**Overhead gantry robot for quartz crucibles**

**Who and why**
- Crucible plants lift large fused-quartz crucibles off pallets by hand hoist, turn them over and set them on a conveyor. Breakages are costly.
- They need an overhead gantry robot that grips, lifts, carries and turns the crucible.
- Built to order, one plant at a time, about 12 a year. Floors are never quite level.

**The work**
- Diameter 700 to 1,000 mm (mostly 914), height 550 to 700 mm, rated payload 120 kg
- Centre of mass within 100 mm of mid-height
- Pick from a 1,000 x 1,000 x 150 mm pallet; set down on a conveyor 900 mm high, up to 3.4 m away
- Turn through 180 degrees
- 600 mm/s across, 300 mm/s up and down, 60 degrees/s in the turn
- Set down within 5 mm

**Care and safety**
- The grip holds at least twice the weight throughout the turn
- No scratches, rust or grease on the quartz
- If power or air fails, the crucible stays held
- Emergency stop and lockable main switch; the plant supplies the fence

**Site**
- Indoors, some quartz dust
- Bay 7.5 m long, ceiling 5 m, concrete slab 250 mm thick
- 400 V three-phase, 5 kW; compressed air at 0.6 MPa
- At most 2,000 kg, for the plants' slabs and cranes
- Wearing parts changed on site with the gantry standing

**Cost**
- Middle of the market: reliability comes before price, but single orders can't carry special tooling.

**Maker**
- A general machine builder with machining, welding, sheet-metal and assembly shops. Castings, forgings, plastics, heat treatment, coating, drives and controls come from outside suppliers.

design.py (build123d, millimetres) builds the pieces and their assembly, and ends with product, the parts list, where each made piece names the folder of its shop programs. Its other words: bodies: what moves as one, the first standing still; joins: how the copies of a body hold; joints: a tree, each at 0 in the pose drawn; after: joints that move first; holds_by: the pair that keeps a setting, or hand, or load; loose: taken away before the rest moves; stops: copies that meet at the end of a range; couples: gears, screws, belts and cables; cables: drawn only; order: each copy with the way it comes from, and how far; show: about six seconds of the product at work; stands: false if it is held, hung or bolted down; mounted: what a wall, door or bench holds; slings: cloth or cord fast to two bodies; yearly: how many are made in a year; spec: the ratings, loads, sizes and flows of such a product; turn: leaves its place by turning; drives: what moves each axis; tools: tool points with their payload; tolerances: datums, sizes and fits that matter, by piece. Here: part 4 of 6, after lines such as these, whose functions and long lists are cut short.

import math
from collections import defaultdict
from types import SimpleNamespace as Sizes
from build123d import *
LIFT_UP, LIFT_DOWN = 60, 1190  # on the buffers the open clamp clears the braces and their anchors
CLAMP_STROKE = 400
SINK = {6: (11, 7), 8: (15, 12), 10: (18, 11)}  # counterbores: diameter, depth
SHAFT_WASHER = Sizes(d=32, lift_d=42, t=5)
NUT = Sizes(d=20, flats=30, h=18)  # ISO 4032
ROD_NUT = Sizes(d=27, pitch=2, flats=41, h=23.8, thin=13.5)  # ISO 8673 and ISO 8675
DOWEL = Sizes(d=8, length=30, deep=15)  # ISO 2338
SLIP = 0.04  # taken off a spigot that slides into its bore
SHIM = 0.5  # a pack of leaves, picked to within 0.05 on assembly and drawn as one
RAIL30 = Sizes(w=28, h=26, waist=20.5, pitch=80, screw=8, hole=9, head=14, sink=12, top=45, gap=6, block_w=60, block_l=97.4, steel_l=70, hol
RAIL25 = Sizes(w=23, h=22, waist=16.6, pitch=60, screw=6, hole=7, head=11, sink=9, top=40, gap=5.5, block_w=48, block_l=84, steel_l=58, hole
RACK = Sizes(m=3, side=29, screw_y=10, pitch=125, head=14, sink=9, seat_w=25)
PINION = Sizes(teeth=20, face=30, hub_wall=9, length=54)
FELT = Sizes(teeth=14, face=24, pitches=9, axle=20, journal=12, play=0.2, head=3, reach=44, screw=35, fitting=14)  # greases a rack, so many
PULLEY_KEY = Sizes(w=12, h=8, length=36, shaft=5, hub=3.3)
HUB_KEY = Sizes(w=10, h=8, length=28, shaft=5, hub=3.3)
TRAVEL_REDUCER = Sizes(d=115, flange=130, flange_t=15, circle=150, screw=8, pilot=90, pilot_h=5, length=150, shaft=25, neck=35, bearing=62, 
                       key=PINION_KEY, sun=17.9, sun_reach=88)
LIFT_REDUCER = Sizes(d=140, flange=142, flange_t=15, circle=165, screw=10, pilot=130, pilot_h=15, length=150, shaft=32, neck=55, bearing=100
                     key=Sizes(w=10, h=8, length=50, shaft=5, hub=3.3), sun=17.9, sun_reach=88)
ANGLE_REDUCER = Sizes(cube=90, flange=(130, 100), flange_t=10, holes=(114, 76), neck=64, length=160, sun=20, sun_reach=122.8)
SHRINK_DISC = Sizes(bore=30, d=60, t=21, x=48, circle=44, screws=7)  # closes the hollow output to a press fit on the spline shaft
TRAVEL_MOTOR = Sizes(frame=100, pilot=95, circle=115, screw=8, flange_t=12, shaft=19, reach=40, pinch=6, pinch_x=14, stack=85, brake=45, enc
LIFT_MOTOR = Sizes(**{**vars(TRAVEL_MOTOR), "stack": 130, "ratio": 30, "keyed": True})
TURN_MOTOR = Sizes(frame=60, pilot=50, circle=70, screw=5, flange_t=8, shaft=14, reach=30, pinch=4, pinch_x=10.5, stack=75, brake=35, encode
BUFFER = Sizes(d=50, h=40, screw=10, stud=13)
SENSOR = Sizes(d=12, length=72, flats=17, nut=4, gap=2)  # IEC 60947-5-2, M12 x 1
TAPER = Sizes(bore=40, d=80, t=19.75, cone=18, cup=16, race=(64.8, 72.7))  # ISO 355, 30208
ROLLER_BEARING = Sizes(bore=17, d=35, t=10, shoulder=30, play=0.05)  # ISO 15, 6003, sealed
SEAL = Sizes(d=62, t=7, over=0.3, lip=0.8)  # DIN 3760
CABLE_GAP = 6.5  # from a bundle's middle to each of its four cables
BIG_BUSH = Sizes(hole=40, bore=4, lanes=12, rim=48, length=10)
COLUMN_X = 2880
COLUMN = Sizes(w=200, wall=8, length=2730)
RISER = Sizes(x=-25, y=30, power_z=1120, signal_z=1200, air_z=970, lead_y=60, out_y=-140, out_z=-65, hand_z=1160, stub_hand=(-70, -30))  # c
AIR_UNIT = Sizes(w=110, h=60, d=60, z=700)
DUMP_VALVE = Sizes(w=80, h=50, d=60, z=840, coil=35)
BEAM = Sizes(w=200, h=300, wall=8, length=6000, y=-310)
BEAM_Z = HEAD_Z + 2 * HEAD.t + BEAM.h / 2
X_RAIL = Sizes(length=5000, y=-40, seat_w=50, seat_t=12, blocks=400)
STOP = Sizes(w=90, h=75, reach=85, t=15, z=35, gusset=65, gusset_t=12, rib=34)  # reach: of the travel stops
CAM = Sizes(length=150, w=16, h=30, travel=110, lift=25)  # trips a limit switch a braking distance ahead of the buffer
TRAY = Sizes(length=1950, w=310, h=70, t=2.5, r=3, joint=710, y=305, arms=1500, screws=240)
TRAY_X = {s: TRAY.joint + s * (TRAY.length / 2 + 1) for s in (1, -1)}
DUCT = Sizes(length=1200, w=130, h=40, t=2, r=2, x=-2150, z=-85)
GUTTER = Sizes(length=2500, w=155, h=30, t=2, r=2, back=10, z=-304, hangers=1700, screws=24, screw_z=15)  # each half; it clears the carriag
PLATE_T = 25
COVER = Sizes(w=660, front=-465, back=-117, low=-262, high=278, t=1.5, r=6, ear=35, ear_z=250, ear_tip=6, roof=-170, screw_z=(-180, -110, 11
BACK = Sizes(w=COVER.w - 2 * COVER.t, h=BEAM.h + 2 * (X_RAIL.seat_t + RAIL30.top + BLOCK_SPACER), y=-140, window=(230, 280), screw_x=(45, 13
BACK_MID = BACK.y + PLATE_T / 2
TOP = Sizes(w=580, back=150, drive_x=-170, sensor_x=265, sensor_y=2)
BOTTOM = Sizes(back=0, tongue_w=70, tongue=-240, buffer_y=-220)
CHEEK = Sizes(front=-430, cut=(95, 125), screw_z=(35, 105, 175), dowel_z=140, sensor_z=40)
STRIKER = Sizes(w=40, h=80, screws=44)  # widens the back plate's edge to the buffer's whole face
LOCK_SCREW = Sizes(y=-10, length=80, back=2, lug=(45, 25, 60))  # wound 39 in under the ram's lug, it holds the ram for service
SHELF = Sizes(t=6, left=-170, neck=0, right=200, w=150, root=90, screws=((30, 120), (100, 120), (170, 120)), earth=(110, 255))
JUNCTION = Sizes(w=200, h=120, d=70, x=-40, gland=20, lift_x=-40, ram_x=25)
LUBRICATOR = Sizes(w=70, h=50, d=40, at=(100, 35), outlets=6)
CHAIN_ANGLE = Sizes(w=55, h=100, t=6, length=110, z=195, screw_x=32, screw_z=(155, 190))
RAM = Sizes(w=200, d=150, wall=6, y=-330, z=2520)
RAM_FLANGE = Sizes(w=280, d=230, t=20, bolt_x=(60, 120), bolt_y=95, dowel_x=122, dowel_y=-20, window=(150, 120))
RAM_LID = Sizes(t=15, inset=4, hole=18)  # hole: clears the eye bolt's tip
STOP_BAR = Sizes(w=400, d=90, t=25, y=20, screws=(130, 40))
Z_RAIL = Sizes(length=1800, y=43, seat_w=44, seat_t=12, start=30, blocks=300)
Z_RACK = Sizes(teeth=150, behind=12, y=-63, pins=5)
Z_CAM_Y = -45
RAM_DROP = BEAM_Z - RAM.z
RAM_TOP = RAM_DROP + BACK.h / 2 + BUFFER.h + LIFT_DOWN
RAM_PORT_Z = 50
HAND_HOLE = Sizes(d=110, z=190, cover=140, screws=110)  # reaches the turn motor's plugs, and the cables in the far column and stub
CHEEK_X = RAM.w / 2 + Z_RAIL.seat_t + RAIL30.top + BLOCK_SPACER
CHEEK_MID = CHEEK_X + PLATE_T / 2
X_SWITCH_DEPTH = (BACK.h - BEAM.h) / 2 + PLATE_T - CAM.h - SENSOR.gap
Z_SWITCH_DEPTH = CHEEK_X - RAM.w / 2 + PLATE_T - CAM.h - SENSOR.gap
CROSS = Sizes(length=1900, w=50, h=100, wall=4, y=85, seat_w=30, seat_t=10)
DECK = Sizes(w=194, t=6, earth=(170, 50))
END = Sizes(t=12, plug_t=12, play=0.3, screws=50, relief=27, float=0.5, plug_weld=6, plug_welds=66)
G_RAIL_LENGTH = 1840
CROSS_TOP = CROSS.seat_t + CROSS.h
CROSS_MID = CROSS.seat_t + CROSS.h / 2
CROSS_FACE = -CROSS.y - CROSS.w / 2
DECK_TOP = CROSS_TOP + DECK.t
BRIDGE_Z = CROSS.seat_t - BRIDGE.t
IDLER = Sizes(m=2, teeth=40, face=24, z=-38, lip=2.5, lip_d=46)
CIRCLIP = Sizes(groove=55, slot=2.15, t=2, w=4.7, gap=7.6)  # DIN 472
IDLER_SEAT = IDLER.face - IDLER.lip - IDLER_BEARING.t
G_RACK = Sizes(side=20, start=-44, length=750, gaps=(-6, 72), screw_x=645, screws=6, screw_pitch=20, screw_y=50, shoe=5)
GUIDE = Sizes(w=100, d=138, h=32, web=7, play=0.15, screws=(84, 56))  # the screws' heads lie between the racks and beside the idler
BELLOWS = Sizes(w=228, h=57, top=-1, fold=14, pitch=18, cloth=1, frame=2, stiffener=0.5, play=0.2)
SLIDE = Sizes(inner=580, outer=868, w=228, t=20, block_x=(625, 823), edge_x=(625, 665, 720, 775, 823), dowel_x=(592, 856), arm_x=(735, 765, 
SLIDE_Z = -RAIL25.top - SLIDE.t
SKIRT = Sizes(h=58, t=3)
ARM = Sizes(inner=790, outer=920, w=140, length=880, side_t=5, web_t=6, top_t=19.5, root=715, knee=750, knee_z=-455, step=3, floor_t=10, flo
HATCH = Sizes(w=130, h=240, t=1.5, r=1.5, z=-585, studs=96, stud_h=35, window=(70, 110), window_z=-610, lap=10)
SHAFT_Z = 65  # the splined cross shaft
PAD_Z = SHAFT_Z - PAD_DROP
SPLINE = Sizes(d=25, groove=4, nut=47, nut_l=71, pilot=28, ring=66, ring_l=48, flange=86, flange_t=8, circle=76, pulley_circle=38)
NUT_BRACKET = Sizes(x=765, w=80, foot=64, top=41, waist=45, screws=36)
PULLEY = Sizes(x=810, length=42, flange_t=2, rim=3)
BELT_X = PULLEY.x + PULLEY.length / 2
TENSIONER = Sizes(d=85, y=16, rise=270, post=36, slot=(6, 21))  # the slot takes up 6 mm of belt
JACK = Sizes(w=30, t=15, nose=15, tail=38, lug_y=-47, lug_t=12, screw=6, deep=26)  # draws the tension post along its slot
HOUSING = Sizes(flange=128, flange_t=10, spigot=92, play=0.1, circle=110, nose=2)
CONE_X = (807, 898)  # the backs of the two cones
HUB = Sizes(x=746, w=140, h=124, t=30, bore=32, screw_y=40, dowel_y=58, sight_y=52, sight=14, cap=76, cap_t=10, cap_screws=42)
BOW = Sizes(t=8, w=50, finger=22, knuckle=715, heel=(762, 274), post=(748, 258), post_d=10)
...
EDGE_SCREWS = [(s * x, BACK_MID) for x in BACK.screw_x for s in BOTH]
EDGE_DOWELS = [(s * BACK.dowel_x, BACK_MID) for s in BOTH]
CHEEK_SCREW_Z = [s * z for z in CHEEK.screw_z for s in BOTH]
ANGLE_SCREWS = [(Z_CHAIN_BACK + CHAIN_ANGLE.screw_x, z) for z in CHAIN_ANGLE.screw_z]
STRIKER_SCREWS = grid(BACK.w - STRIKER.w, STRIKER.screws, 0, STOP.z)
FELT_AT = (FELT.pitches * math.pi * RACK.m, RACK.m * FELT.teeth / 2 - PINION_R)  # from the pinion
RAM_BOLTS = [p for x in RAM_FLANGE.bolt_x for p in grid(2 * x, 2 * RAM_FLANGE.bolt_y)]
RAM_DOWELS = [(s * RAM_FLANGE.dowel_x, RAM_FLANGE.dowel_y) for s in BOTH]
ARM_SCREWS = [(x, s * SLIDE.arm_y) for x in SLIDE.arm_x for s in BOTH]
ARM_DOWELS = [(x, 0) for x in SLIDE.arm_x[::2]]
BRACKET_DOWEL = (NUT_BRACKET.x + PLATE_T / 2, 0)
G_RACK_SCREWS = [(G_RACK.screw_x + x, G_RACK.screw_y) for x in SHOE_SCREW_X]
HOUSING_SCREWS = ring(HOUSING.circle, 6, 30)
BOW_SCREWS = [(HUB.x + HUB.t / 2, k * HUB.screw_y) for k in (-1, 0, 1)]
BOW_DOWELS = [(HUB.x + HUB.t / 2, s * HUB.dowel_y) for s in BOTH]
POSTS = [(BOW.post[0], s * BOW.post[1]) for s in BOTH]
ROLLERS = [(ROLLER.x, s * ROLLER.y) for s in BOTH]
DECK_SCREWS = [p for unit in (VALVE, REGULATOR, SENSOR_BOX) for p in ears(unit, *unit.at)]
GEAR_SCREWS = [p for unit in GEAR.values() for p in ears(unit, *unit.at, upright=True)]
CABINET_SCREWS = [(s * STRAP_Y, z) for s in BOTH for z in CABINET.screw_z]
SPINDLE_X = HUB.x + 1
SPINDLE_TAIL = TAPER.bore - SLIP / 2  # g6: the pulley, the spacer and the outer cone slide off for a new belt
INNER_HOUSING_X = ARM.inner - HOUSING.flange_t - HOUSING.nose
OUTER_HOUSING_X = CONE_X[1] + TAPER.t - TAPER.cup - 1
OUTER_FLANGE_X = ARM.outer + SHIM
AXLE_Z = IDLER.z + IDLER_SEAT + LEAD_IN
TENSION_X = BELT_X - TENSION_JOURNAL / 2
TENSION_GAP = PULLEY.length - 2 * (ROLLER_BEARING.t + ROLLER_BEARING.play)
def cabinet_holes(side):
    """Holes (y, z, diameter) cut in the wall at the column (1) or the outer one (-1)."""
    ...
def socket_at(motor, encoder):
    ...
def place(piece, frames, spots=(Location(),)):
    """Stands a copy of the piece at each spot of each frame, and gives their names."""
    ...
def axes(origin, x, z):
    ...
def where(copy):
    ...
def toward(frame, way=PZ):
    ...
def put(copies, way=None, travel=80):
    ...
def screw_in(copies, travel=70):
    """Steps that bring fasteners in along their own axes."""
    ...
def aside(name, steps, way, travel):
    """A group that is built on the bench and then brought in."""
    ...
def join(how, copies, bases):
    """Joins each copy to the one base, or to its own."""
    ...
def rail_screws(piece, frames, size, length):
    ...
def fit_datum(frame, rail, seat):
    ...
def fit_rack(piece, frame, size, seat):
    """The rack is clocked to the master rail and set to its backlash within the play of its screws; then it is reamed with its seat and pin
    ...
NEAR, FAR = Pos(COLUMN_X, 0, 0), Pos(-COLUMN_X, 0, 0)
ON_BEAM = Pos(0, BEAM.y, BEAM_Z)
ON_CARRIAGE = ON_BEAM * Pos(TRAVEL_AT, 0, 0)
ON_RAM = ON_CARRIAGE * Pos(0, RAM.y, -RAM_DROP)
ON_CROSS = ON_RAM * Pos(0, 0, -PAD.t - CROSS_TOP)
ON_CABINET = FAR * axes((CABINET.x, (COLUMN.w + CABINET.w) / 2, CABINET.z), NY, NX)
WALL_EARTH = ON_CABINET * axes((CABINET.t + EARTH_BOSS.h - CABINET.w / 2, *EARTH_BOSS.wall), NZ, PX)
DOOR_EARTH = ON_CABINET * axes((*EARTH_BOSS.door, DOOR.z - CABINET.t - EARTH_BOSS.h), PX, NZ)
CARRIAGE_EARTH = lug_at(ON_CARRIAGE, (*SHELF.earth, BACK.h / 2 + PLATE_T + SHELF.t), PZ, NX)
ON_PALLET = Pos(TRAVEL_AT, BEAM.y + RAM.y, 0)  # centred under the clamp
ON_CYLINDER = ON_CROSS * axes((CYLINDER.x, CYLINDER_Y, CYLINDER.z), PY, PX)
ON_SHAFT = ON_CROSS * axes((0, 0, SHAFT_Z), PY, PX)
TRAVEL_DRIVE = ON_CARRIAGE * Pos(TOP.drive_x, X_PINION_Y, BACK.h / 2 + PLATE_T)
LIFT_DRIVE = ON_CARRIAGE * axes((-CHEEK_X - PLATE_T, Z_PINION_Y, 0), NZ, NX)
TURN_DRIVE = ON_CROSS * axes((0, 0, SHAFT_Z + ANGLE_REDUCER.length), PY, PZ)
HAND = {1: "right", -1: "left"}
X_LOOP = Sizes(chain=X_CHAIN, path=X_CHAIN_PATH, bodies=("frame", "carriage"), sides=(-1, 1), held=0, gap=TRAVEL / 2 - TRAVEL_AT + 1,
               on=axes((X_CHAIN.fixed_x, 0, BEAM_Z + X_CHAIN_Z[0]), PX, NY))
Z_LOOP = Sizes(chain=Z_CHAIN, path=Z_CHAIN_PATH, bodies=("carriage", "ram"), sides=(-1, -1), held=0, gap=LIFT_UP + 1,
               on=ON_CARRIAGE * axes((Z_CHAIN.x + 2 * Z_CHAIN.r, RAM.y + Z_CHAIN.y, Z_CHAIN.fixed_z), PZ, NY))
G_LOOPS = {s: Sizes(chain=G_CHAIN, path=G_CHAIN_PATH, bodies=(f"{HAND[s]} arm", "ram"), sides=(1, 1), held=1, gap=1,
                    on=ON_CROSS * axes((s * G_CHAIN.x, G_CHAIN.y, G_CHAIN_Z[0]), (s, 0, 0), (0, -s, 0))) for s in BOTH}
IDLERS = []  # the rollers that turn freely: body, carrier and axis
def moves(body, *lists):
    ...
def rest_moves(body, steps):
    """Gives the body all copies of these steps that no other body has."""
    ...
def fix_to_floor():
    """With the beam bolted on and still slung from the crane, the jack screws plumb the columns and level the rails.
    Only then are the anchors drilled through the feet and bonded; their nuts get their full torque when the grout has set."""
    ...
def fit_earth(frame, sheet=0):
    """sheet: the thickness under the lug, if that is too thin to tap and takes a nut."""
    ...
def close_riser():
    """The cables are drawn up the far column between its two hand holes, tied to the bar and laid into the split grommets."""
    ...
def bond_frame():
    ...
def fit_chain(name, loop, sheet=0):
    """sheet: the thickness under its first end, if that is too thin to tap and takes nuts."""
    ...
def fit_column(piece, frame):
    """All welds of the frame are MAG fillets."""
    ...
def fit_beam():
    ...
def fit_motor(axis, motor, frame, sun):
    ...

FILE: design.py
def fit_felt(axis, frame):
    """The felt pinion goes in through the reducer's bore, with the rack toward the frame's -y."""
    on, lift = frame * Pos(*FELT_AT) * Rot(0, 0, -90), 2 * RACK.m + 1
    axle, felt = (place(piece, on, [(0, 0, -PLATE_T - FELT.reach)]) for piece in ("Felt axle", "Felt pinion"))
    moves(f"{axis.lower()} felt", felt)
    IDLERS.append((f"{axis.lower()} felt", "carriage", where(felt[0])))
    return [{"put": axle + felt, "path": [toward(frame, move) for move in ((0, lift, 0), (-FELT_AT[0], 0, 0), (0, 0, 100))]}, *screw_in(place("Grease screw", on))]


def fit_rack_drive(axis, motor, size, frame, pinion_name):
    """Both pinions mesh more than 2.7 m above the floor, out of reach (ISO 13857)."""
    on_motor, tip = frame * Pos(0, 0, size.length), -size.shoulder - PINION.length
    case, output, sun = place(f"{axis} reducer case", frame), place(f"{axis} reducer output", frame), place(f"{axis} reducer input", on_motor)
    key = place(f"{pinion_name} key", frame, [(size.shaft / 2 - size.key.shaft, 0, -(size.reach + size.shoulder) / 2)])
    pinion = place(pinion_name, frame, [(0, 0, tip)])
    washer = place("Shaft washer" if size.shaft < SHAFT_WASHER.d else "Lift washer", frame, facing([(0, 0, tip)], NZ))
    screw = place("Button screw M10x20", frame, facing([(0, 0, tip - SHAFT_WASHER.t)], NZ))
    moves(f"{axis.lower()} pinion", output, key, pinion, washer, screw)
    return [*aside(f"{axis.lower()} reducer", [put(case + output + sun), put(key, toward(frame, PX)), put(pinion, toward(frame, NZ)), *screw_in(washer), *screw_in(screw)], toward(frame), 120),
            *screw_in(place(f"Cap screw M{size.screw}x30", frame, level(ring(size.circle, 4, 45), size.flange_t)), 170),
            *fit_motor(axis, motor, on_motor, sun)]


def fit_limits(frames, depth):
    """Each switch is screwed in to its gap from the cam, and locked by its nut."""
    return [*screw_in(place("Limit switch", frames, [(0, 0, -depth)])), *screw_in(place("Switch nut", frames), 30)]


def fit_carriage():
    on, high, rear = ON_CARRIAGE, BACK.h / 2, BACK.y + PLATE_T
    back = place("Back plate", on, [(0, BACK_MID, 0)])
    cheeks = place("Right cheek", on, [(CHEEK_MID, 0, 0)]) + place("Left cheek", on, [(-CHEEK_MID, 0, 0)])
    cheek_dowels = place("Dowel", on, facing([(s * CHEEK_MID, BACK.y - DOWEL.deep, k * CHEEK.dowel_z) for s in BOTH for k in BOTH], PY))
    join("press", cheek_dowels, cheeks)
    saddle = [put(back), put(cheeks, NY), put(cheek_dowels, PY),
              put(place("Cap screw M10x45", on, facing([(s * CHEEK_MID, rear, z) for s in BOTH for z in CHEEK_SCREW_Z], PY)), PY),
              put(place("Buffer", on, [(s * CHEEK_MID, RAM.y + Z_RAIL.y, high) for s in BOTH]), PZ),
              put(place("Striker", on, [(s * (BACK.w - STRIKER.w) / 2, BACK.y - STRIKER.w / 2, STOP.z) for s in BOTH]), NY),
              put(place("Cap screw M12x60", on, facing([(x, BACK.y - STRIKER.w, z) for x, z in STRIKER_SCREWS], NY)), NY),
              put(place("Chain angle", on, [axes((Z_CHAIN_BACK, BACK.y, CHAIN_ANGLE.z), PX, NZ)]), NY),
              put(place("Cap screw M6x20", on, facing([(x, BACK.y - CHAIN_ANGLE.t, z) for x, z in ANGLE_SCREWS], NY)), NY)]
    steps, closing = [], []
    for s, plate in ((1, place("Top plate", on, [(0, 0, high)])), (-1, place("Bottom plate", on, [(0, 0, -high - PLATE_T)]))):
        out, face = (0, 0, s), s * (high + PLATE_T)
        on_blocks = [on * axes((k * X_RAIL.blocks / 2, X_RAIL.y, s * (BEAM.h / 2 + X_RAIL.seat_t)), PX, out) for k in (-1, 1)]
        steps += [*[put(place("Travel block", frame), PX, 1300) for frame in on_blocks], put(place("Block spacer", on_blocks, [(0, 0, RAIL30.top)]), out)]
        steps += [put(plate, out), put(place("Cap screw M8x25", on, facing(level(X_BLOCK_SCREWS, face - s * SINK[8][1]), out)), out)]
        dowels = place("Dowel", on, facing(level(EDGE_DOWELS, s * (high - DOWEL.deep)), out))
        join("press", dowels, back)
        closing += [put(dowels, out), put(place("Cap screw M10x45", on, facing(level(EDGE_SCREWS, face), out)), out)]
    top = high + PLATE_T
    return rest_moves("carriage", [
        *steps, *aside("saddle", saddle, NY, 100), *closing,
        put(place("Buffer", on, facing([(0, BOTTOM.buffer_y, -top)], NZ)), NZ),
        *fit_limits([on * Pos(s * TOP.sensor_x, TOP.sensor_y, top) for s in BOTH], X_SWITCH_DEPTH),
        *fit_felt("Travel", TRAVEL_DRIVE), *fit_rack_drive("Travel", TRAVEL_MOTOR, TRAVEL_REDUCER, TRAVEL_DRIVE, "Pinion"),
        put(place("Chain shelf", on, [(0, 0, top)]), PZ), put(place("Cap screw M8x20", on, level(SHELF.screws, top + SHELF.t)), PZ), *fit_earth(CARRIAGE_EARTH),
        put(place("Junction box", on, [(JUNCTION.x, -BEAM.y, top + SHELF.t)]) + place("Lubricator", on, [(*LUBRICATOR.at, top)]), PZ),
        put(place("Button screw M5x8", on, level(ears(JUNCTION, JUNCTION.x, -BEAM.y), top + SHELF.t + EAR.t) + level(ears(LUBRICATOR, *LUBRICATOR.at), top + EAR.t)), PZ)])


def fit_ram():
    """The ram hangs by its eye bolt until its drive is in; for work on that drive or under the clamp, it rests on the lock screw."""
    on, face = ON_RAM, RAM.w / 2 + Z_RAIL.seat_t
    tube, flange, lid = place("Ram", on, [(0, 0, RAM_FLANGE.t)]), place("Ram flange", on), place("Ram lid", on, [(0, 0, RAM_TOP - RAM_LID.t)])
    on_rails = [on * axes((s * face, Z_RAIL.y, Z_RAIL.start + Z_RAIL.length / 2), PZ, (s, 0, 0)) for s in BOTH]
    on_rack = on * axes((-face, Z_RACK.y, RAM_DROP + (Z_RACK.teeth / 2 - Z_RACK.behind) * math.pi * RACK.m), PZ, NX)
    seats = place("Ram rail seat", on_rails) + place("Ram rack seat", on_rack, [(0, RACK.screw_y, 0)])
    reach = CHEEK.sensor_z - CAM.lift + CAM.length / 2
    cams = place("Limit cam", on, [axes((RAM.w / 2, Z_CAM_Y, RAM_DROP + z), PZ, PX) for z in (-reach - LIFT_UP, reach + LIFT_DOWN)])
    guide = place("Chain guide", on, [(Z_CHAIN.x - Z_CHAIN.h / 2, RAM.d / 2, Z_CHAIN.moving_z - CHAIN_GUIDE.below)])
    stop = place("Stop plate", on, [(0, RAM.d / 2, RAM_DROP - BACK.h / 2 - PLATE_T - BUFFER.h - LIFT_UP)])
    lug = place("Lock lug", on, [(RAM.w / 2, LOCK_SCREW.y, RAM_DROP + NUT.d / 2 + LOCK_SCREW.back)])
    join("weld", flange + lid + seats + cams + guide + stop + lug, tube)
    grommet = place("Large grommet", on, facing([(0, RAM.d / 2, RAM_PORT_Z)], PY))
    join("snap", grommet, tube)
    weldment = [put(flange), put(tube, PZ), put(lid, PZ), *screw_in(seats), put(cams + lug, PX), put(guide + stop, PY)]
    on_blocks = [[on * axes((s * face, Z_RAIL.y, RAM_DROP + k * Z_RAIL.blocks / 2), PZ, (s, 0, 0)) for s in BOTH] for k in (-1, 1)]
    blocks = [place("Lift block", pair) for pair in on_blocks]
    moves("carriage", *blocks)
    ram = rest_moves("ram", [
        *aside("ram weldment", weldment, None, 0), put(grommet, PY), *fit_datum(on_rails[1], Z_RAIL, seats[1]),
        *screw_in(place("Lift rail", on_rails)), *screw_in(rail_screws("Cap screw M8x25", on_rails, RAIL30, Z_RAIL.length)),
        *fit_rack("Lift rack", on_rack, Z_RACK, seats[2]),
        *[put(pair, PZ, RAM_TOP) for pair in blocks],
        put(place("Stop bar", on, [(0, STOP_BAR.y, RAM_TOP)]), PZ),
        put(place("Cap screw M12x40", on, level(grid(*STOP_BAR.screws, 0, STOP_BAR.y), RAM_TOP + STOP_BAR.t)), PZ),
        put(place("Eye bolt", on, [(0, 0, RAM_TOP + STOP_BAR.t)]), PZ)])
    sunk = CHEEK_X + PLATE_T - SINK[8][1]
    on_lock = ON_CARRIAGE * axes((CHEEK_X, RAM.y + LOCK_SCREW.y, 0), PY, PX)
    return rest_moves("carriage", [
        *aside("ram", ram, NY, 350), put(place("Block spacer", on_blocks[0] + on_blocks[1], [(0, 0, RAIL30.top)]), NY, 200),
        *screw_in(place("Cap screw M8x25", ON_CARRIAGE, [spot for s in BOTH for spot in facing([(s * sunk, y, z) for y, z in Z_BLOCK_SCREWS], (s, 0, 0))])),
        *fit_limits([ON_CARRIAGE * spot for spot in facing([(CHEEK_X + PLATE_T, RAM.y + Z_CAM_Y, s * CHEEK.sensor_z) for s in BOTH], PX)], Z_SWITCH_DEPTH),
        put(place("Nut M20", on_lock, [(0, 0, PLATE_T)]), PX), put(place("Hex bolt M20x80", on_lock, [(0, 0, LOCK_SCREW.back + LOCK_SCREW.length)]), PX, 100),
        *fit_felt("Lift", LIFT_DRIVE * Rot(0, 0, 180)), *fit_rack_drive("Lift", LIFT_MOTOR, LIFT_REDUCER, LIFT_DRIVE, "Lift pinion")])


def fit_roller(body, carrier, shell, length, between):
    """Presses a ball bearing into each end of a roller, with an axle or sleeve between the inner rings. Gives those steps, and the two rings that stand outside."""
    on = where(shell[0])
    ends = [on * axes((0, 0, ROLLER_BEARING.play), PX, NZ), on * Pos(0, 0, length - ROLLER_BEARING.play)]
    outer, inner = (place(f"Roller bearing {side} ring", ends, [(0, 0, -ROLLER_BEARING.t)]) for side in ("outer", "inner"))
    join("press", outer, shell[:1])
    moves(body, shell, outer)
    IDLERS.append((body, carrier, on * Pos(0, 0, length / 2)))
    first, second = (put([outer[k], inner[k]], toward(end)) for k, end in enumerate(ends))
    return [put(shell[:1]), first, put(between, toward(on), length + 10), second], place("Roller ring", ends)


def fit_pad(on, on_axis, inward):
    """The frame with two rollers, keyed on the spindle's nose."""
    middle, hand, rollers = on * Pos(0, 0, PAD_Z), HAND[-inward[0]], []
    for x, y in ROLLERS:
        body = f"{hand} {'front' if y * inward[0] > 0 else 'rear'} roller"
        core, tyre = (place(piece, middle, [(x, y, -ROLLER.length / 2)]) for piece in ("Roller core", "Roller tyre"))
        join("press", tyre, core)
        bench, rings = fit_roller(body, f"{hand} pad", core + tyre, ROLLER.length, place("Roller axle", middle, [(x, y, -HUB.h / 2)]))
        rollers += aside(body, [*bench, put(tyre, PZ, 140), *screw_in(rings)], PZ, 80)
    hub = place("Pad hub", on_axis, [(0, 0, HUB.x)])
    dowels = place("Dowel", middle, [spot for s in BOTH for spot in facing(level(BOW_DOWELS, s * (HUB.h / 2 + BOW.t - DOWEL.length)), (0, 0, s))])
    join("press", dowels, hub)
    steps = [put(place("Pad bow", middle, [(0, 0, -HUB.h / 2 - BOW.t)])),
             put(hub + place("Pad post", middle, level(POSTS, -HUB.h / 2)), PZ), *rollers,
             put(place("Pad bow", middle, [(0, 0, HUB.h / 2)]), PZ), *screw_in(dowels)]
    for piece, points in (("Cap screw M8x20", BOW_SCREWS), ("Button screw M8x16", ROLLERS), ("Button screw M5x16", POSTS)):
        steps += screw_in(place(piece, middle, [spot for s in BOTH for spot in facing(level(points, s * (HUB.h / 2 + BOW.t)), (0, 0, s))]))
    face = HUB.x - HUB.cap_t
    return [*aside(f"{hand} pad frame", steps, inward, 60), put(place("Hub cap", on_axis, [(0, 0, face)]), inward),
            put(place("Button screw M5x16", on_axis, facing(level(grid(HUB.cap_screws, HUB.cap_screws), face), NZ)) + place("Cap screw M10x25", on_axis, facing([(0, 0, face)], NZ)), inward)]


def fit_spindle(hand, on_axis, outward, inward):
    """The inner cone is pressed on at the bench. For a new belt, both housings are unscrewed and the spindle draws out inward, pad and all;
    with its shrink disc eased, the spline shaft draws out endwise."""
    seats = [on_axis * Pos(0, 0, CONE_X[0] - TAPER.t), on_axis * axes((0, 0, CONE_X[1] + TAPER.t), PX, NZ)]
    cups, cones = place("Taper bearing cup", seats), place("Taper bearing cone", seats)
    housings = place("Inner housing", on_axis, [(0, 0, INNER_HOUSING_X)]) + place("Outer housing", on_axis, [(0, 0, OUTER_HOUSING_X)])
    seals = place("Shaft seal", on_axis, [(0, 0, INNER_HOUSING_X)]) + place("End seal", on_axis, [(0, 0, OUTER_FLANGE_X + HOUSING.flange_t - SEAL.t)])
    spindle, pulley = place("Spindle", on_axis, [(0, 0, SPINDLE_X)]), place("Lower pulley", on_axis, [(0, 0, PULLEY.x)])
    spacer = place("Spindle spacer", on_axis, [(0, 0, PULLEY.x + PULLEY.length)])
    keys = (place("Pulley key", on_axis, [(SPINDLE_TAIL / 2 - PULLEY_KEY.shaft, 0, BELT_X)])
            + place("Hub key", on_axis, [((HUB.bore - SLIP) / 2 - HUB_KEY.shaft, 0, HUB.x + HUB_KEY.length / 2)]))
    join("press", cups, housings)
    join("press", seals, housings)
    join("press", cones[:1], spindle)
    moves(f"{hand} pad", spindle, pulley, spacer, keys, cones)
    bench = [put(spindle), put(cones[:1], inward), *aside(f"{hand} inner bearing", [put(housings[:1]), put(cups[:1], outward), put(seals[:1], inward)], inward, 80),
             put(keys, toward(on_axis, PX))]
    return [put(pulley, NZ, 180), *aside(f"{hand} spindle", bench, inward, 200), put(spacer + place("Housing shim", on_axis, [(0, 0, ARM.outer)]), outward, 100),
            *aside(f"{hand} outer bearing", [put(housings[1:]), put([cups[1], cones[1]], inward)], outward, 80), put(seals[1:], outward),
            *screw_in(place("Button screw M5x16", on_axis, facing(level(HOUSING_SCREWS, ARM.inner - HOUSING.flange_t), NZ) + facing(level(HOUSING_SCREWS, OUTER_FLANGE_X + HOUSING.flange_t), PZ)))]

def fit_skirts(side, on):
    """The plates that close a slide's flanks; the right slide's front one takes the piston rod."""
    steps = []
    for s in BOTH:
        out, z = toward(on, (0, s, 0)), SLIDE_Z + SLIDE.t / 2
        if side > 0 > s:
            face = -SLIDE.w / 2 - DRIVE_CHEEK.t
            cheek, lug = place("Drive cheek", on, [(SLIDE.inner, -SLIDE.w / 2, SLIDE_Z)]), place("Rod lug", on, [(LUG.x, face, LUG.low)])
            rib = place("Lug gusset", on, [axes((LUG.x + LUG.t, face, LUG.low + LUG.gusset_t), PX, NY)])
            join("weld", lug + rib, cheek)
            join("weld", rib, lug)
            dowels = place("Dowel", on, facing([(x, face + DOWEL.length, z) for x in SLIDE.dowel_x], NY))
            join("press", dowels, ["Slide-1"])
            steps += [*aside("rod bracket", [put(cheek), put(lug, NY), put(rib, NY)], out, 60), put(dowels + place("Cap screw M8x30", on, facing([(x, face, z) for x in SLIDE.edge_x], NY)), out)]
        else:
            face = s * (SLIDE.w / 2 + SKIRT.t)
            steps += [put(place("Skirt", on, [(SLIDE.inner, min(face, face - s * SKIRT.t), SLIDE_Z)]), out),
                      put(place("Button screw M8x16", on, facing([(x, face, z) for x in SLIDE.block_x], (0, s, 0))), out)]
    return steps


def fit_hatch(side, on):
    """The right arm's belt window lies under a raised hatch, the left one's under a flat cover."""
    studs, top = [(s * HATCH.studs / 2, HATCH.window_z) for s in BOTH], HATCH.t + HATCH.stud_h * (side > 0)
    if side > 0:
        covers = [place("Standoff", on, level(studs, 0)), place("Hatch", on, [axes((0, HATCH.z, top), PX, NZ)])]
    else:
        covers = [place("Window cover", on, [(0, HATCH.window_z, 0)])]
    return [put(batch, toward(on)) for batch in (*covers, place("Button screw M5x8", on, level(studs, top)))]


def fit_arm(side):
    hand, outward, inward = HAND[side], (side, 0, 0), (-side, 0, 0)
    on = ON_CROSS * Rot(0, 0, 90 - 90 * side)
    under = on * Pos(0, 0, SLIDE_Z)
    on_axis, on_nut = on * axes((0, 0, PAD_Z), PY, PX), on * axes((0, 0, SHAFT_Z), PY, PX)
    on_inner, on_outer = under * axes((ARM.inner, 0, 0), NY, NX), under * axes((ARM.outer, 0, 0), PY, PX)
    top, webs = place("Arm top", under, [(0, 0, -ARM.top_t)]), place("Inner web", on_inner) + place("Outer web", on_outer)
    sides = place("Arm side", under, [(ARM.outer, s * (ARM.w - ARM.side_t) / 2, 0) for s in BOTH])
    for base in top + webs:
        join("weld", sides, [base])
    join("weld", webs, top)
    on_jack = on_outer * Pos(0, PAD_Z - SLIDE_Z + TENSIONER.rise, 0)
    lug = place("Tension lug", on_jack, [(JACK.lug_y, 0, 0)])
    join("weld", lug, webs[1:])
    grommet = place("Small grommet", on_inner, [(0, ARM.port_z, 0)])
    join("snap", grommet, webs[:1])
    nut, pulley = place("Spline nut", on_nut, [(0, 0, PULLEY.x)]), place("Upper pulley", on_nut, [(0, 0, PULLEY.x)])
    pulley_screws = place("Cap screw M5x50", on_nut, level(ring(SPLINE.pulley_circle, 6), PULLEY.x + PULLEY.length))
    moves(f"{hand} pulley", nut, pulley, pulley_screws)
    plate, dowels, pin = place("Slide", under), place("Dowel", under, level(ARM_DOWELS, -DOWEL.deep)), place("Dowel", under, [(*BRACKET_DOWEL, SLIDE.t - DOWEL.deep)])
    join("press", dowels, top)
    join("press", pin, plate)
    slide = [put(plate), put(pin, PZ), put(place("Nut bracket", on_nut, [(0, 0, NUT_BRACKET.x)]), PZ),
             put(place("Cap screw M10x25", under, facing([(NUT_BRACKET.x + PLATE_T / 2, s * NUT_BRACKET.screws / 2, SINK[10][1]) for s in BOTH], NZ)), NZ),
             put(place("Clamp block", on, [axes((x, s * CROSS.y, 0), PX, NZ) for x in SLIDE.block_x for s in BOTH]), PZ),
             put(place("Cap screw M6x20", under, facing(level(G_BLOCK_SCREWS, SINK[6][1]), NZ)), NZ)]
    on_roller = on_axis * Pos(TENSIONER.y, TENSIONER.rise, 0)
    bench, rings = fit_roller(f"{hand} tension roller", f"{hand} arm", place("Tension roller", on_roller, [(0, 0, PULLEY.x)]), PULLEY.length,
                              place("Tension sleeve", on_roller, [(0, 0, BELT_X - TENSION_GAP / 2)]))
    tensioner = [put(place("Tension post", on_roller, [(0, 0, TENSION_X)])), put(rings[1:], inward), *aside(f"{hand} tension roller", bench, inward, 80), put(rings[:1], inward),
                 put(place("Shaft washer", on_roller, facing([(0, 0, TENSION_X)], NZ)), inward),
                 put(place("Button screw M10x20", on_roller, facing([(0, 0, TENSION_X - SHAFT_WASHER.t)], NZ)), inward)]
    on_tab = ON_CROSS * Pos(side * TAB_X[0], 0, SLIDE_Z - CHAIN_TAB.t)
    steps = [*aside(f"{hand} arm weldment", [put(top), put(webs, NZ), put(sides[:1], toward(on, PY)), put(sides[1:], toward(on, NY)), put(lug, outward)], None, 0),
             put(dowels, PZ), *aside(f"{hand} slide plate", slide, PZ, 60), put(place("Cap screw M10x25", under, level(ARM_SCREWS, SLIDE.t - SINK[10][1])), PZ),
             put(place("Spline ring", on_nut, [(0, 0, PULLEY.x)]) + nut, inward),
             put(place("Cap screw M5x16", on_nut, facing(level(ring(SPLINE.circle, 4, 45), NUT_BRACKET.x - SPLINE.flange_t), NZ)), inward),
             put(pulley, outward), put(pulley_screws, outward),
             *aside(f"{hand} tensioner", tensioner, NZ, 420),
             put(place("Tension block", on_jack, [(TENSIONER.y, 0, 0)]), outward), put(place("Button screw M10x30", on_jack, [(TENSIONER.y, 0, JACK.t)]), outward),
             *screw_in(place("Cap screw M6x40", on_jack, facing([(JACK.lug_y, 0, JACK.t / 2)], NX))),
             {"put": place("Belt", on_axis, [(0, 0, BELT_X)]), "in_place": "threaded"},  # the roller stays at the slack end of its slot until the spindle is in
             *fit_spindle(hand, on_axis, outward, inward),
             put(place("Arm floor", under, [(ARM.outer - ARM.web_t, 0, ARM.floor_t - ARM.length)]), NZ),
             *screw_in(place("Button screw M5x16", on_outer, [(s * ARM.floor_screws / 2, ARM.floor_t - ARM.length, 0) for s in BOTH])),
             *fit_hatch(side, on_outer),
             put(grommet + place("Crucible sensor", on_inner, facing([(0, ARM.eye_z, SENSOR.nut + 2)], NZ)), inward),
             *rest_moves(f"{hand} pad", fit_pad(on, on_axis, inward)),
             put(place("Rack shoe", on, [(G_RACK.screw_x, G_RACK.screw_y, -RAIL25.top)]), PZ), put(place("Centring rack", on, [(0, 0, G_RACK.shoe - RAIL25.top)]), PZ),
             put(place("Cap screw M6x40", on, level(G_RACK_SCREWS, G_RACK.shoe + G_RACK.side - RAIL25.top)), PZ),
             *fit_skirts(side, on),
             put(place("Chain tab", on_tab), NZ, 30), put(place("Button screw M5x10", on_tab, facing([(0, y, 0) for y in CHAIN_TAB.screw_y], NZ)), NZ, 30)]
    return aside(f"{hand} arm", rest_moves(f"{hand} arm", steps), outward, 1100)


def fit_cylinder():
    on, body = ON_CYLINDER, CYLINDER.cap_l - CYLINDER.length
    on_caps = [on, on * axes((0, 0, -CYLINDER.length), NX, NZ)]
    rod = place("Piston rod", on)
    unit = (place("Cylinder front cap", on_caps[0]) + place("Cylinder rear cap", on_caps[1]) + place("Cylinder barrel", on, [(0, 0, body)]) + rod
            + place("Cylinder tie rod", on, level(grid(CYLINDER.ties, CYLINDER.ties), body))
            + place("Reed switch", on, [(CYLINDER.ties / 2, CYLINDER.ties / 2, x - CYLINDER.x) for x in REED_X]))
    nuts = place("Thin rod nut", on, [(0, 0, COUPLING.x - ROD_NUT.thin - CYLINDER.x)]) + place("Rod nut", on, [(0, 0, LUG.x + LUG.t - CYLINDER.x)])
    coupling = place("Floating joint", on, [(0, 0, COUPLING.x - CYLINDER.x)])
    moves("right arm", rod, nuts, coupling)
    grubs = place("Set screw M4x6", on, facing([(CYLINDER.ties / 2, CYLINDER.ties / 2 + REED.top, x - CYLINDER.x + REED.screw_at) for x in REED_X], PY))
    feet = place("Cylinder foot", ON_FEET)
    bench = [put(unit), *screw_in(grubs, 20), put(feet[:1], PX, 540), put(feet[1:], NX),
             *screw_in(place("Cap screw M12x25", on_caps, level(grid(CYLINDER.ties, CYLINDER.ties), CYLINDER_FOOT.t))),
             put(nuts[:1], PX), put(coupling, PX), put(place("Check valve", ON_CROSS, [(x, CYLINDER_Y, CYLINDER.z + CYLINDER.cap / 2) for x in PORT_X]), PZ),
             *screw_in(place("Pressure sensor", ON_CROSS, facing([(x - PRESSURE.face, CYLINDER_Y, PRESSURE_Z) for x in PORT_X], NX)), 20)]
    return [{"group": "cylinder", "steps": bench}, {"put": ["@cylinder"], "path": [[-50, 0, 0], [0, -200, 0]]},
            put(place("Cap screw M12x25", ON_FEET, facing([(CYLINDER_FOOT.screw_x, CYLINDER_FOOT.t, s * CYLINDER_FOOT.screws / 2) for s in BOTH], PY)), NY, 170),
            put(nuts[1:], PX, 40)]


ON_FEET = [ON_CROSS * axes((x, CROSS_FACE - CYLINDER_PAD.t, CYLINDER.z), (s, 0, 0), (0, 0, -s)) for s, x in ((1, CYLINDER.x), (-1, CYLINDER.x - CYLINDER.length))]
PORT_X = (CYLINDER.x - CYLINDER.cap_l / 2, CYLINDER.x - CYLINDER.length + CYLINDER.cap_l / 2)
REED_X = (PORT_X[0] - 38, CYLINDER.x - (CYLINDER.length - CLAMP_STROKE) / 2 - GRIP, PORT_X[1] + 38)  # open, on the crucible (set to its size), shut on nothing
PRESSURE_Z = CYLINDER.z + CYLINDER.cap / 2 + PRESSURE.z


def fit_idler():
    on, seat_z = ON_CROSS, IDLER.z + IDLER_SEAT
    gear, axle = place("Idler", on, [(0, 0, IDLER.z)]), place("Idler axle", on, [(0, 0, AXLE_Z)])
    outer, inner = place("Idler bearing outer ring", on, [(0, 0, seat_z)]), place("Idler bearing inner ring", on, [(0, 0, seat_z)])
    clip = place("Circlip", on, [(0, 0, seat_z - CIRCLIP.t)])
    join("press", outer, gear)
    join("press", inner, axle)
    join("snap", clip, gear)
    moves("idler", gear, outer, clip)
    on_guide = on * axes((0, 0, BRIDGE_Z), PX, NZ)
    guide = [put(place("Rack guide", on_guide), NZ), put(place("Button screw M5x16", on_guide, level(grid(*GUIDE.screws), GUIDE.web)), NZ)]
    return guide, [*aside("idler", [put(gear), put(outer + inner, NZ), put(clip, NZ), put(axle, PZ)], NZ, 80),
                   put(place("Shaft washer", on, facing([(0, 0, seat_z)], NZ)), NZ), put(place("Button screw M10x45", on, facing([(0, 0, seat_z - SHAFT_WASHER.t)], NZ)), NZ)]


def fit_clamp():
    """The front rail is set to a straightedge, the rear one by a slide. The two dowelled spline nuts give the shaft its line: the reducer is shimmed
    and screwed down where it hangs on the shaft with the arms shut, and each end plate where its bearing finds the shaft with the arms open."""
    on = ON_CROSS
    tubes = place("Cross tube", on, [(0, s * CROSS.y, CROSS_MID) for s in BOTH])
    on_rails = [on * axes((0, s * CROSS.y, 0), PX, NZ) for s in BOTH]
    on_ends = [on * axes((s * CROSS.length / 2, 0, 0), (0, s, 0), (s, 0, 0)) for s in BOTH]
    seats, bridge, pad = place("Cross rail seat", on_rails), place("Idler bridge", on, [(0, 0, BRIDGE_Z)]), place("Cross pad", on, [(0, 0, CROSS_TOP)])
    decks = place("Right deck", on, [(0, 0, CROSS_TOP)]) + place("Left deck", on, [(0, 0, CROSS_TOP)])
    plugs = place("Tube plug", on, [axes((k * (CROSS.length / 2 - END.plug_t), s * CROSS.y, CROSS_MID), (0, k, 0), (k, 0, 0)) for s in BOTH for k in BOTH])
    foot_pads = place("Cylinder pad", ON_FEET)
    join("weld", seats, tubes)
    join("weld", plugs, tubes)
    join("weld", foot_pads, tubes[1:])
    join("weld", seats, bridge)
    for plate in pad + decks:
        join("weld", tubes, [plate])
    weldment = [put(pad), put(tubes, NZ), put(seats, NZ), put(bridge, NZ), put(decks, PZ), *screw_in(plugs), put(foot_pads, NY)]
    case, sleeve, sun = place("Turn reducer case", on, [(0, 0, SHAFT_Z)]), place("Turn reducer output", ON_SHAFT), place("Turn reducer input", on, [(0, 0, SHAFT_Z + ANGLE_REDUCER.length)])
    shaft = place("Spline shaft", ON_SHAFT)
    plates = place("End plate", on_ends)
    outer, inner = place("End bearing outer ring", on_ends, [(0, SHAFT_Z, 0)]), place("End bearing inner ring", on_ends, [(0, SHAFT_Z, 0)])
    join("press", inner, shaft)
    shrink = place("Shrink disc", ON_SHAFT, [(0, 0, SHRINK_DISC.x)])
    join("clamp", shrink, sleeve)
    join("press", sleeve, shaft)  # by the shrink disc
    moves("cross shaft", shaft, sleeve, inner, shrink)
    short = place("End bellows", [on, on * Rot(0, 0, 180)], [(SLIDE.outer, 0, BELLOWS.top)])
    long = place("Middle bellows", on, [(-SLIDE.inner, 0, BELLOWS.top)])
    guide, idler = fit_idler()
    arms = fit_arm(1) + fit_arm(-1)
    join("glue", short, plates)  # the rails carry the bellows; self-adhesive hook tape only draws their end frames along, and peels off for service
    join("glue", short, ["Slide-1", "Slide-2"])
    join("glue", long + long, ["Slide-1", "Slide-2"])
    on_tabs = [on * Pos(s * TAB_X[1], 0, DECK_TOP) for s in BOTH]
    dowels = place("Dowel", ON_RAM, level(RAM_DOWELS, -DOWEL.deep))
    join("press", dowels, pad)
    steps = [*aside("crossbeam weldment", weldment, None, 0),
             put(place("Clamp rail", on_rails), NZ), put(rail_screws("Cap screw M6x20", on_rails, RAIL25, G_RAIL_LENGTH), NZ), *guide,
             put(case + sleeve + sun, PZ, 140), {"put": shrink, "path": [[40, 0, 0], [0, 0, -150]]}, put(shaft, PX, CROSS.length), *arms,
             *[put(place("Reducer shim", ON_RAM, [(s * ANGLE_REDUCER.holes[0] / 2, 0, 0)]), (s, 0, 0), 30) for s in BOTH],
             put(place("Cap screw M6x20", ON_RAM, level(grid(*ANGLE_REDUCER.holes), SHIM + ANGLE_REDUCER.flange_t)), PZ), *fit_motor("Turn", TURN_MOTOR, TURN_DRIVE, sun),
             *idler]
    for k, s in enumerate(BOTH):
        steps += [put([short[k]], (s, 0, 0), 120), *aside(f"{HAND[s]} end plate", [put([plates[k]]), put([outer[k], inner[k]], (-s, 0, 0))], (s, 0, 0), 40)]
    steps += [*screw_in(place("Button screw M8x25", on_ends, level(grid(2 * CROSS.y, END.screws, 0, CROSS_MID), END.t))), put(long, NZ), *fit_cylinder(),
              put([copy for piece, unit in (("Clamp valve", VALVE), ("Regulator", REGULATOR), ("Sensor box", SENSOR_BOX)) for copy in place(piece, on, [(*unit.at, DECK_TOP)])], PZ),
              put(place("Chain tab", on_tabs), PZ), *fit_earth(on * Pos(*DECK.earth, DECK_TOP)),
              put(place("Button screw M5x8", on, level(DECK_SCREWS, DECK_TOP + EAR.t)) + place("Button screw M5x10", on_tabs, [(0, y, CHAIN_TAB.t) for y in CHAIN_TAB.screw_y]), PZ)]
    for loop in G_LOOPS.values():
        steps += fit_chain("Clamp chain", loop)
    on_hole = ON_RAM * axes((0, RAM.d / 2, HAND_HOLE.z), PX, PY)
    return rest_moves("ram", [*aside("clamp", [*steps, put(dowels, PZ)], NZ, 300), put(place("Cap screw M12x40", ON_RAM, level(RAM_BOLTS, RAM_FLANGE.t)), PZ, 50),
                              {"put": place("Ram cover", on_hole), "path": [[0, 6, 0], [-40, 0, 0], [0, 0, 650]]},
                              put(place("Button screw M5x8", on_hole, level(grid(HAND_HOLE.screws, HAND_HOLE.screws), COVER.t)), PY, 8)])


def fit_cover():
    on = ON_CARRIAGE
    shell, lids = place("Cover", on), place("Cover floor", on, [(0, 0, COVER.low)]) + place("Cover roof", on, [(0, 0, COVER.high - COVER.t)])
    join("weld", lids, shell)  # TIG, ground flush
    screws = place("Button screw M5x12", on, [spot for s in BOTH for spot in facing([(s * COVER.w / 2, BACK_MID, z) for z in COVER.screw_z], (s, 0, 0))])
    return rest_moves("carriage", [*aside("cover", [put(shell), put(lids[:1], NZ), put(lids[1:], PZ)], NY, 550), *screw_in(screws, 30)])


def fit_gutter():
    """It catches what drips from the greased lower travel rail, and comes down for work on the lower blocks."""
    on = ON_BEAM * Pos(0, GUTTER.back - GUTTER.w / 2, GUTTER.z)
    halves = place("Gutter", on, [(s * GUTTER.length / 2, 0, 0) for s in BOTH])
    ends = place("Gutter end", on, [Pos(s * GUTTER.length, 0, 0) * Rot(0, 0, 90 - 90 * s) for s in BOTH])
    join("weld", halves[1:], halves[:1])  # TIG
    join("weld", ends, halves)
    screws = place("Button screw M5x8", on, facing([(s * GUTTER.length / 2 + x, GUTTER.w / 2 - GUTTER.t, GUTTER.screw_z) for s in BOTH for x in GUTTER_SCREW_X], NY))
    return [*aside("gutter", [put(halves[:1]), put(halves[1:], NX), put(ends[:1], PX), put(ends[1:], NX)], NZ, 80), *screw_in(screws, 30)]


def fit_vents():
    """The fan blows in through the lower filter; the warm air leaves by the upper one."""
    steps, screws = [], grid(FAN.screws, FAN.screws)
    for s, flange, length in ((-1, FAN.flange, 25), (1, 0, 20)):
        on = ON_CABINET * axes((-CABINET.w / 2, s * FAN.y, FAN.z), PZ, NX)
        if flange:
            steps += [{"put": place("Fan", on, [axes((0, 0, -CABINET.t), PX, NZ)]), "path": [[0, -HINGE.bar - 2, 0], [-220, 0, 0]]}]
        steps += [put(place("Vent filter", on), PY), put(place(f"Cap screw M4x{length}", on, level(screws, VENT_FILTER.t)), PY),
                  put(place("Lock nut M4", on, facing(level(screws, -CABINET.t - flange), NZ)), NY, 10)]
    return steps


def fit_door(on_hinges):
    on = ON_CABINET
    on_lock, on_cam = on * Pos(LOCK.x, 0, DOOR.z), on * Pos(LOCK.x, 0, LOCK.catch_z)
    door, seal = place("Cabinet door", on, [axes((0, 0, DOOR.z), PX, NZ)]), place("Door seal", on, [(0, 0, DOOR.z - CABINET.t)])
    earth = place("Earth boss", DOOR_EARTH, [(0, 0, -EARTH_BOSS.h)])
    barrel, cam, cam_screw = place("Lock barrel", on_cam), place("Lock cam", on_cam), place("Button screw M5x12", on_cam, facing([(0, 0, -LOCK.cam_t)], NZ))
    leaves = place("Cabinet leaf", on_hinges)
    join("weld", earth, door)
    join("glue", seal, door)
    moves("lock", barrel, cam, cam_screw)
    moves("frame", leaves)
    steps = [put(door), put(earth, PX), put(place("Lock", on_lock) + barrel, NX), put(place("Lock nut", on_lock, facing([(0, 0, -CABINET.t)], NZ)), PX), put(cam, PX), put(cam_screw, PX),
             put(place("Door leaf", on_hinges) + leaves, PY),
             put(place("Button screw M4x8", on_hinges, facing([(HINGE.screw_z, s * HINGE.screws / 2, -CABINET.t) for s in BOTH], NZ)), NY, 20), put(seal, PX), *fit_earth(DOOR_EARTH)]
    return [{"group": "door", "steps": rest_moves("door", steps)}, {"put": ["@door"], "path": [[0, DOOR_LAP - CABINET.t - 0.5, 0], [-80, 0, 0]]},
            put(place("Cap screw M4x25", on_hinges, [(-HINGE.screw_z, s * HINGE.screws / 2, HINGE.t) for s in BOTH]), PY)]


def fit_cabinet():
    on, wall = ON_CABINET, CABINET.w / 2 - CABINET.t
    on_hinges = [on * axes((-DOOR.w / 2, s * HINGE.y, HINGE_Z), PZ, NX) for s in BOTH]
    shell = place("Cabinet", on)
    lids = place("Cabinet roof", on, [(0, CABINET.h / 2, 0)]) + place("Cabinet floor", on, [(0, CABINET.t - CABINET.h / 2, 0)])
    studs, catch = place("Panel stud", on, level(grid(*PANEL.studs), CABINET.t)), place("Door catch", on, [(wall, 0, LOCK.catch_z)])
    straps = place("Cabinet strap", on, [(wall, s * STRAP_Y, 0) for s in BOTH])
    bar = place("Hinge bar", on, [axes((-wall, 0, HINGE_Z - HINGE.screw_z), PZ, NX)])
    earth = place("Earth boss", WALL_EARTH, [(0, 0, -EARTH_BOSS.h)])
    join("weld", lids + studs + catch + straps + bar + earth, shell)  # TIG
    join("weld", straps, lids)
    join("weld", lids, bar)
    grommets = place("Large grommet", on, facing([(wall, y, z) for y, z, d in cabinet_holes(1) if d == BIG_BUSH.hole], NX))
    air_grommets = place("Small grommet", FAR, facing([(-COLUMN.w / 2, y, RISER.air_z) for y in (-RISER.y - CABLE_GAP, RISER.lead_y)], NX))
    join("snap", grommets + air_grommets, ["Far column-1"])
    on_air, on_dump = (FAR * axes((-COLUMN.w / 2, 0, unit.z), NY, NX) for unit in (AIR_UNIT, DUMP_VALVE))
    on_isolator, on_stop, on_start = (on * axes((-CABINET.w / 2, *at), PZ, NX) for at in (ISOLATOR_AT, STOP_BUTTON_AT, START_BUTTON_AT))
    on_glands = [on * axes((x, -CABINET.h / 2, CABINET.gland_z), PX, NY) for x in CABINET.gland_x]
    behind = [(0, 0, -CABINET.t)]
    panel = [put(place("Panel", on, [(0, 0, PANEL_Z - PANEL.t)])), put([copy for piece, unit in GEAR.items() for copy in place(piece, on, [(*unit.at, PANEL_Z)])], NX),
             put(place("Button screw M5x8", on, level(GEAR_SCREWS, PANEL_Z + EAR.t)), NX, 200), *fit_earth(on * Pos(*PANEL.earth, PANEL_Z))]
    return [*aside("cabinet", [put(shell), put(studs + catch + straps + bar + earth, NX, 250), put(lids[:1], PZ), put(lids[1:], NZ)], PY, 60),
            put(place("Button screw M8x16", on, facing([(wall - STRAP.t, y, z) for y, z in CABINET_SCREWS], NX)) + grommets, PY, 40), *fit_earth(WALL_EARTH),
            *aside("panel", panel, NX, 260), put(place("Button screw M8x16", on, level(grid(*PANEL.studs), PANEL_Z)), NX, 260), *fit_vents(),
            put(place("Isolator knob", on_isolator) + place("Stop button", on_stop) + place("Start button", on_start), PY),
            put(place("Isolator", on_isolator, behind) + place("Stop contacts", on_stop, behind) + place("Start contacts", on_start, behind), NY, 50),
            put(place("Gland", on_glands), NZ), put(place("Gland nut", on_glands, facing(behind, NZ)), PZ, 12), *fit_door(on_hinges),
            put(place("Air unit", on_air) + place("Dump valve", on_dump) + air_grommets, NX),
            put(place("Button screw M5x8", on_air, level(ears(AIR_UNIT), EAR.t)) + place("Button screw M5x8", on_dump, level(ears(DUMP_VALVE), EAR.t)), NX)]


def set_out_work():
    crucible = place("Crucible", ON_PALLET, [(0, 0, PALLET.h)])
    moves("crucible", crucible)
    return rest_moves("pallet", [put(place("Pallet", ON_PALLET), NY, PALLET.w), put(crucible, NY, PALLET.w)])


# Every screw on the carriage, the ram and the clamp goes in with medium threadlocker. Cap screws are 12.9, button screws 10.9, hexagon bolts 8.8.
ORDER = [*fit_column("Near column", NEAR), *fit_column("Far column", FAR), *fit_beam(), *fix_to_floor(), *bond_frame(), *fit_carriage(), *fit_ram(), *fit_clamp(),
         *fit_chain("Travel chain", X_LOOP, TRAY.t), *fit_chain("Lift chain", Z_LOOP), *fit_cover(), *fit_gutter(), *fit_cabinet(), *close_riser(), *set_out_work()]


# ================================================================ cables and hoses
POWER, SIGNAL, HOSE, LEAD, EARTH = "orange rubber", "green rubber", "#2a3a78 plastic", "black rubber", "#9cb82a plastic"
LANES = [*grid(2 * CABLE_GAP, 2 * CABLE_GAP), (0, 0)]
CABLE_BEND = 3.2  # radius, in diameters
GLAND_Y, GLAND_Z = -BEAM.y - JUNCTION.h / 2 - JUNCTION.gland, X_CHAIN_Z[1]
TRAVEL_GLAND_X = TOP.drive_x + socket_at(TRAVEL_MOTOR, False)[0]
SIDE_WAY = Sizes(x=305, y=170)  # from the junction box round the carriage's right side
LIFT_WAY = Sizes(x=-250, y=-185, z=-80)
GREASE_WAY = Sizes(over=6, edge=302, behind=-109, lift_x=150, lift_y=-235, felt_x=-220, port=42)  # port: from the middle of a block to the inlet in its end cap
MOTOR_CABLE = {"Lift drive": 12, "Turn drive": 8, "Travel drive": 12}
PORT_Z, BOX_Z = DECK_TOP + VALVE.port_z, G_CHAIN_Z[1]


def point(frame, *at):
    return [round(v, 3) for v in (frame * Pos(*at)).position]


def via(body, frame, *corners):
    return [[body, point(frame, *corner)] for corner in corners]


def cable(d, finish, *legs):
    """A cable along these legs, with each corner rounded."""
    stations, through = [station for leg in legs for station in leg], []
    spots = [Vector(*station[1]) for station in stations]
    ways = [(b - a).normalized() for a, b in zip(spots, spots[1:])]
    for station, spot, before, after in zip(stations, spots, ways[:1] + ways, ways + ways[-1:]):
        setback = CABLE_BEND * d * math.tan(math.radians(before.get_angle(after)) / 2)
        ends = [(spot - before * setback, before), (spot + after * setback, after)] if setback > 0.5 else [(spot, after)]
        through += [station] if len(station) == 3 else [[station[0], [round(v, 1) for v in at], [round(v, 3) for v in way]] for at, way in ends]
    return {"d": d, "finish": finish, "through": through}


def chain_station(loop, body, s, inward, across, way=1):
    x, y, heading = along(loop.path, s, inward)
    return [body, point(loop.on, x, y, across), toward(loop.on * Rot(0, 0, heading), (way, 0, 0))]


def in_chain(loop, inward=0, across=0, way=1):
    """The stations of a cable that lies in a chain."""
    bends = [total(loop.path[:k]) + length * n / 2 for k, (length, swing) in enumerate(loop.path) if swing for n in range(3)]
    marks = [(loop.bodies[0], 0), *[(loop.bodies[loop.held], s) for s in bends], (loop.bodies[1], total(loop.path))]
    return [chain_station(loop, body, s, inward, across, way) for body, s in marks[::way]]


def side_bands(loop):
    start = CHAIN_FOOT.length if loop.held else total(loop.path) - CHAIN_FOOT.length - loop.gap
    return [cable(0.7 * loop.chain.h, "black plastic", [chain_station(loop, body, start + k * loop.gap, 0, s * (loop.chain.w - loop.chain.side) / 2) for k, body in enumerate(loop.bodies)]) for s in BOTH]


def terminal(name, side, k):
    """A terminal of a unit in the cabinet, in its upper (1) or lower (-1) row."""
    unit = GEAR[name]
    return unit.at[0] + row(unit.w + 12, 12)[k][0], unit.at[1] + side * (unit.h - 12) / 2, PANEL_Z + unit.d + 6


def switch_terminal(at, block, k):
    return CABINET.t - CABINET.w / 2 + block[1] - 12, at[0] + k * 12, at[1] + block[0] / 2


def wire(d, a, b, finish=LEAD):
    """A lead in the cabinet, which passes in front of the units between its two terminals."""
    passed = [PANEL_Z + u.d + 6 for u in GEAR.values() if all(abs(u.at[i] - (a[i] + b[i]) / 2) < (size + abs(a[i] - b[i])) / 2 + d for i, size in enumerate((u.w, u.h)))]
    z = max(a[2], b[2], *passed) + 4 * d
    return cable(d, finish, via("frame", ON_CABINET, a, (*a[:2], z), (*b[:2], z), b))


def from_cabinet(start, height, lane):
    (x, y, z), (a, b), front = start, LANES[lane], CABINET.d - 4
    low, deep = height - CABINET.z + b, CABINET.x - RISER.x - a
    return via("frame", ON_CABINET, start, (x, y, front), (x, low, front), (x, low, deep))


def riser(height, side, lane):
    """Up the far column and across the stub to its grommet."""
    a, b = LANES[lane]
    x, y, out = RISER.x + a, side * RISER.y + b, BEAM_Z + RISER.out_z - a
    return [(x, y, height), (x, y, out), (x + 80, y + RISER.out_y, out)]


def trunk(height, side, lane):
    """Up the riser, along the duct and through the travel chain."""
    way, (a, _) = riser(height, side, lane), LANES[lane]
    (_, y, out), low = way[1], BEAM_Z + X_CHAIN_Z[0] - a
    way += [(COLUMN_X + DUCT.x + DUCT.length / 2 + 20, y + RISER.out_y, out), (COLUMN_X + TRAY_X[-1] - TRAY.length / 2, y, low)]
    return via("frame", FAR, *way) + in_chain(X_LOOP, -a, -y)


def drive_trunk(d, finish, start, side, lane):
    """From a terminal in the cabinet to the junction box."""
    height, (a, b) = RISER.signal_z if side > 0 else RISER.power_z, LANES[lane]
    gland = (JUNCTION.x + JUNCTION.w / 2 + JUNCTION.gland, side * RISER.y + b - BEAM.y, GLAND_Z + a)
    return cable(d, finish, from_cabinet(start, height, lane), trunk(height + b, side, lane), via("carriage", ON_CARRIAGE, gland))


def ram_way(start_x, start_y, lane, z, x, *rest):
    """From the chain shelf through the lift chain, down to z and across to x on the crossbeam."""
    a, b = LANES[lane]
    high, y, dip = GLAND_Z - b, RAM.y + Z_CHAIN.y + b, Z_CHAIN.fixed_z - 105 - a
    way = [(start_x + a, start_y, high), (start_x + a, SIDE_WAY.y + a, high), (SIDE_WAY.x + a, SIDE_WAY.y + a, high),
           (SIDE_WAY.x + a, y, high), (SIDE_WAY.x + a, y, dip), (Z_CHAIN.x + 2 * Z_CHAIN.r - a, y, dip)]
    return via("carriage", ON_CARRIAGE, *way) + in_chain(Z_LOOP, a, -b) + via("ram", ON_CROSS, (Z_CHAIN.x + a, Z_CHAIN.y + b, z), (x, Z_CHAIN.y + b, z), *rest)


def to_ram(d, finish, *way):
    return cable(d, finish, ram_way(JUNCTION.ram_x, GLAND_Y, *way))
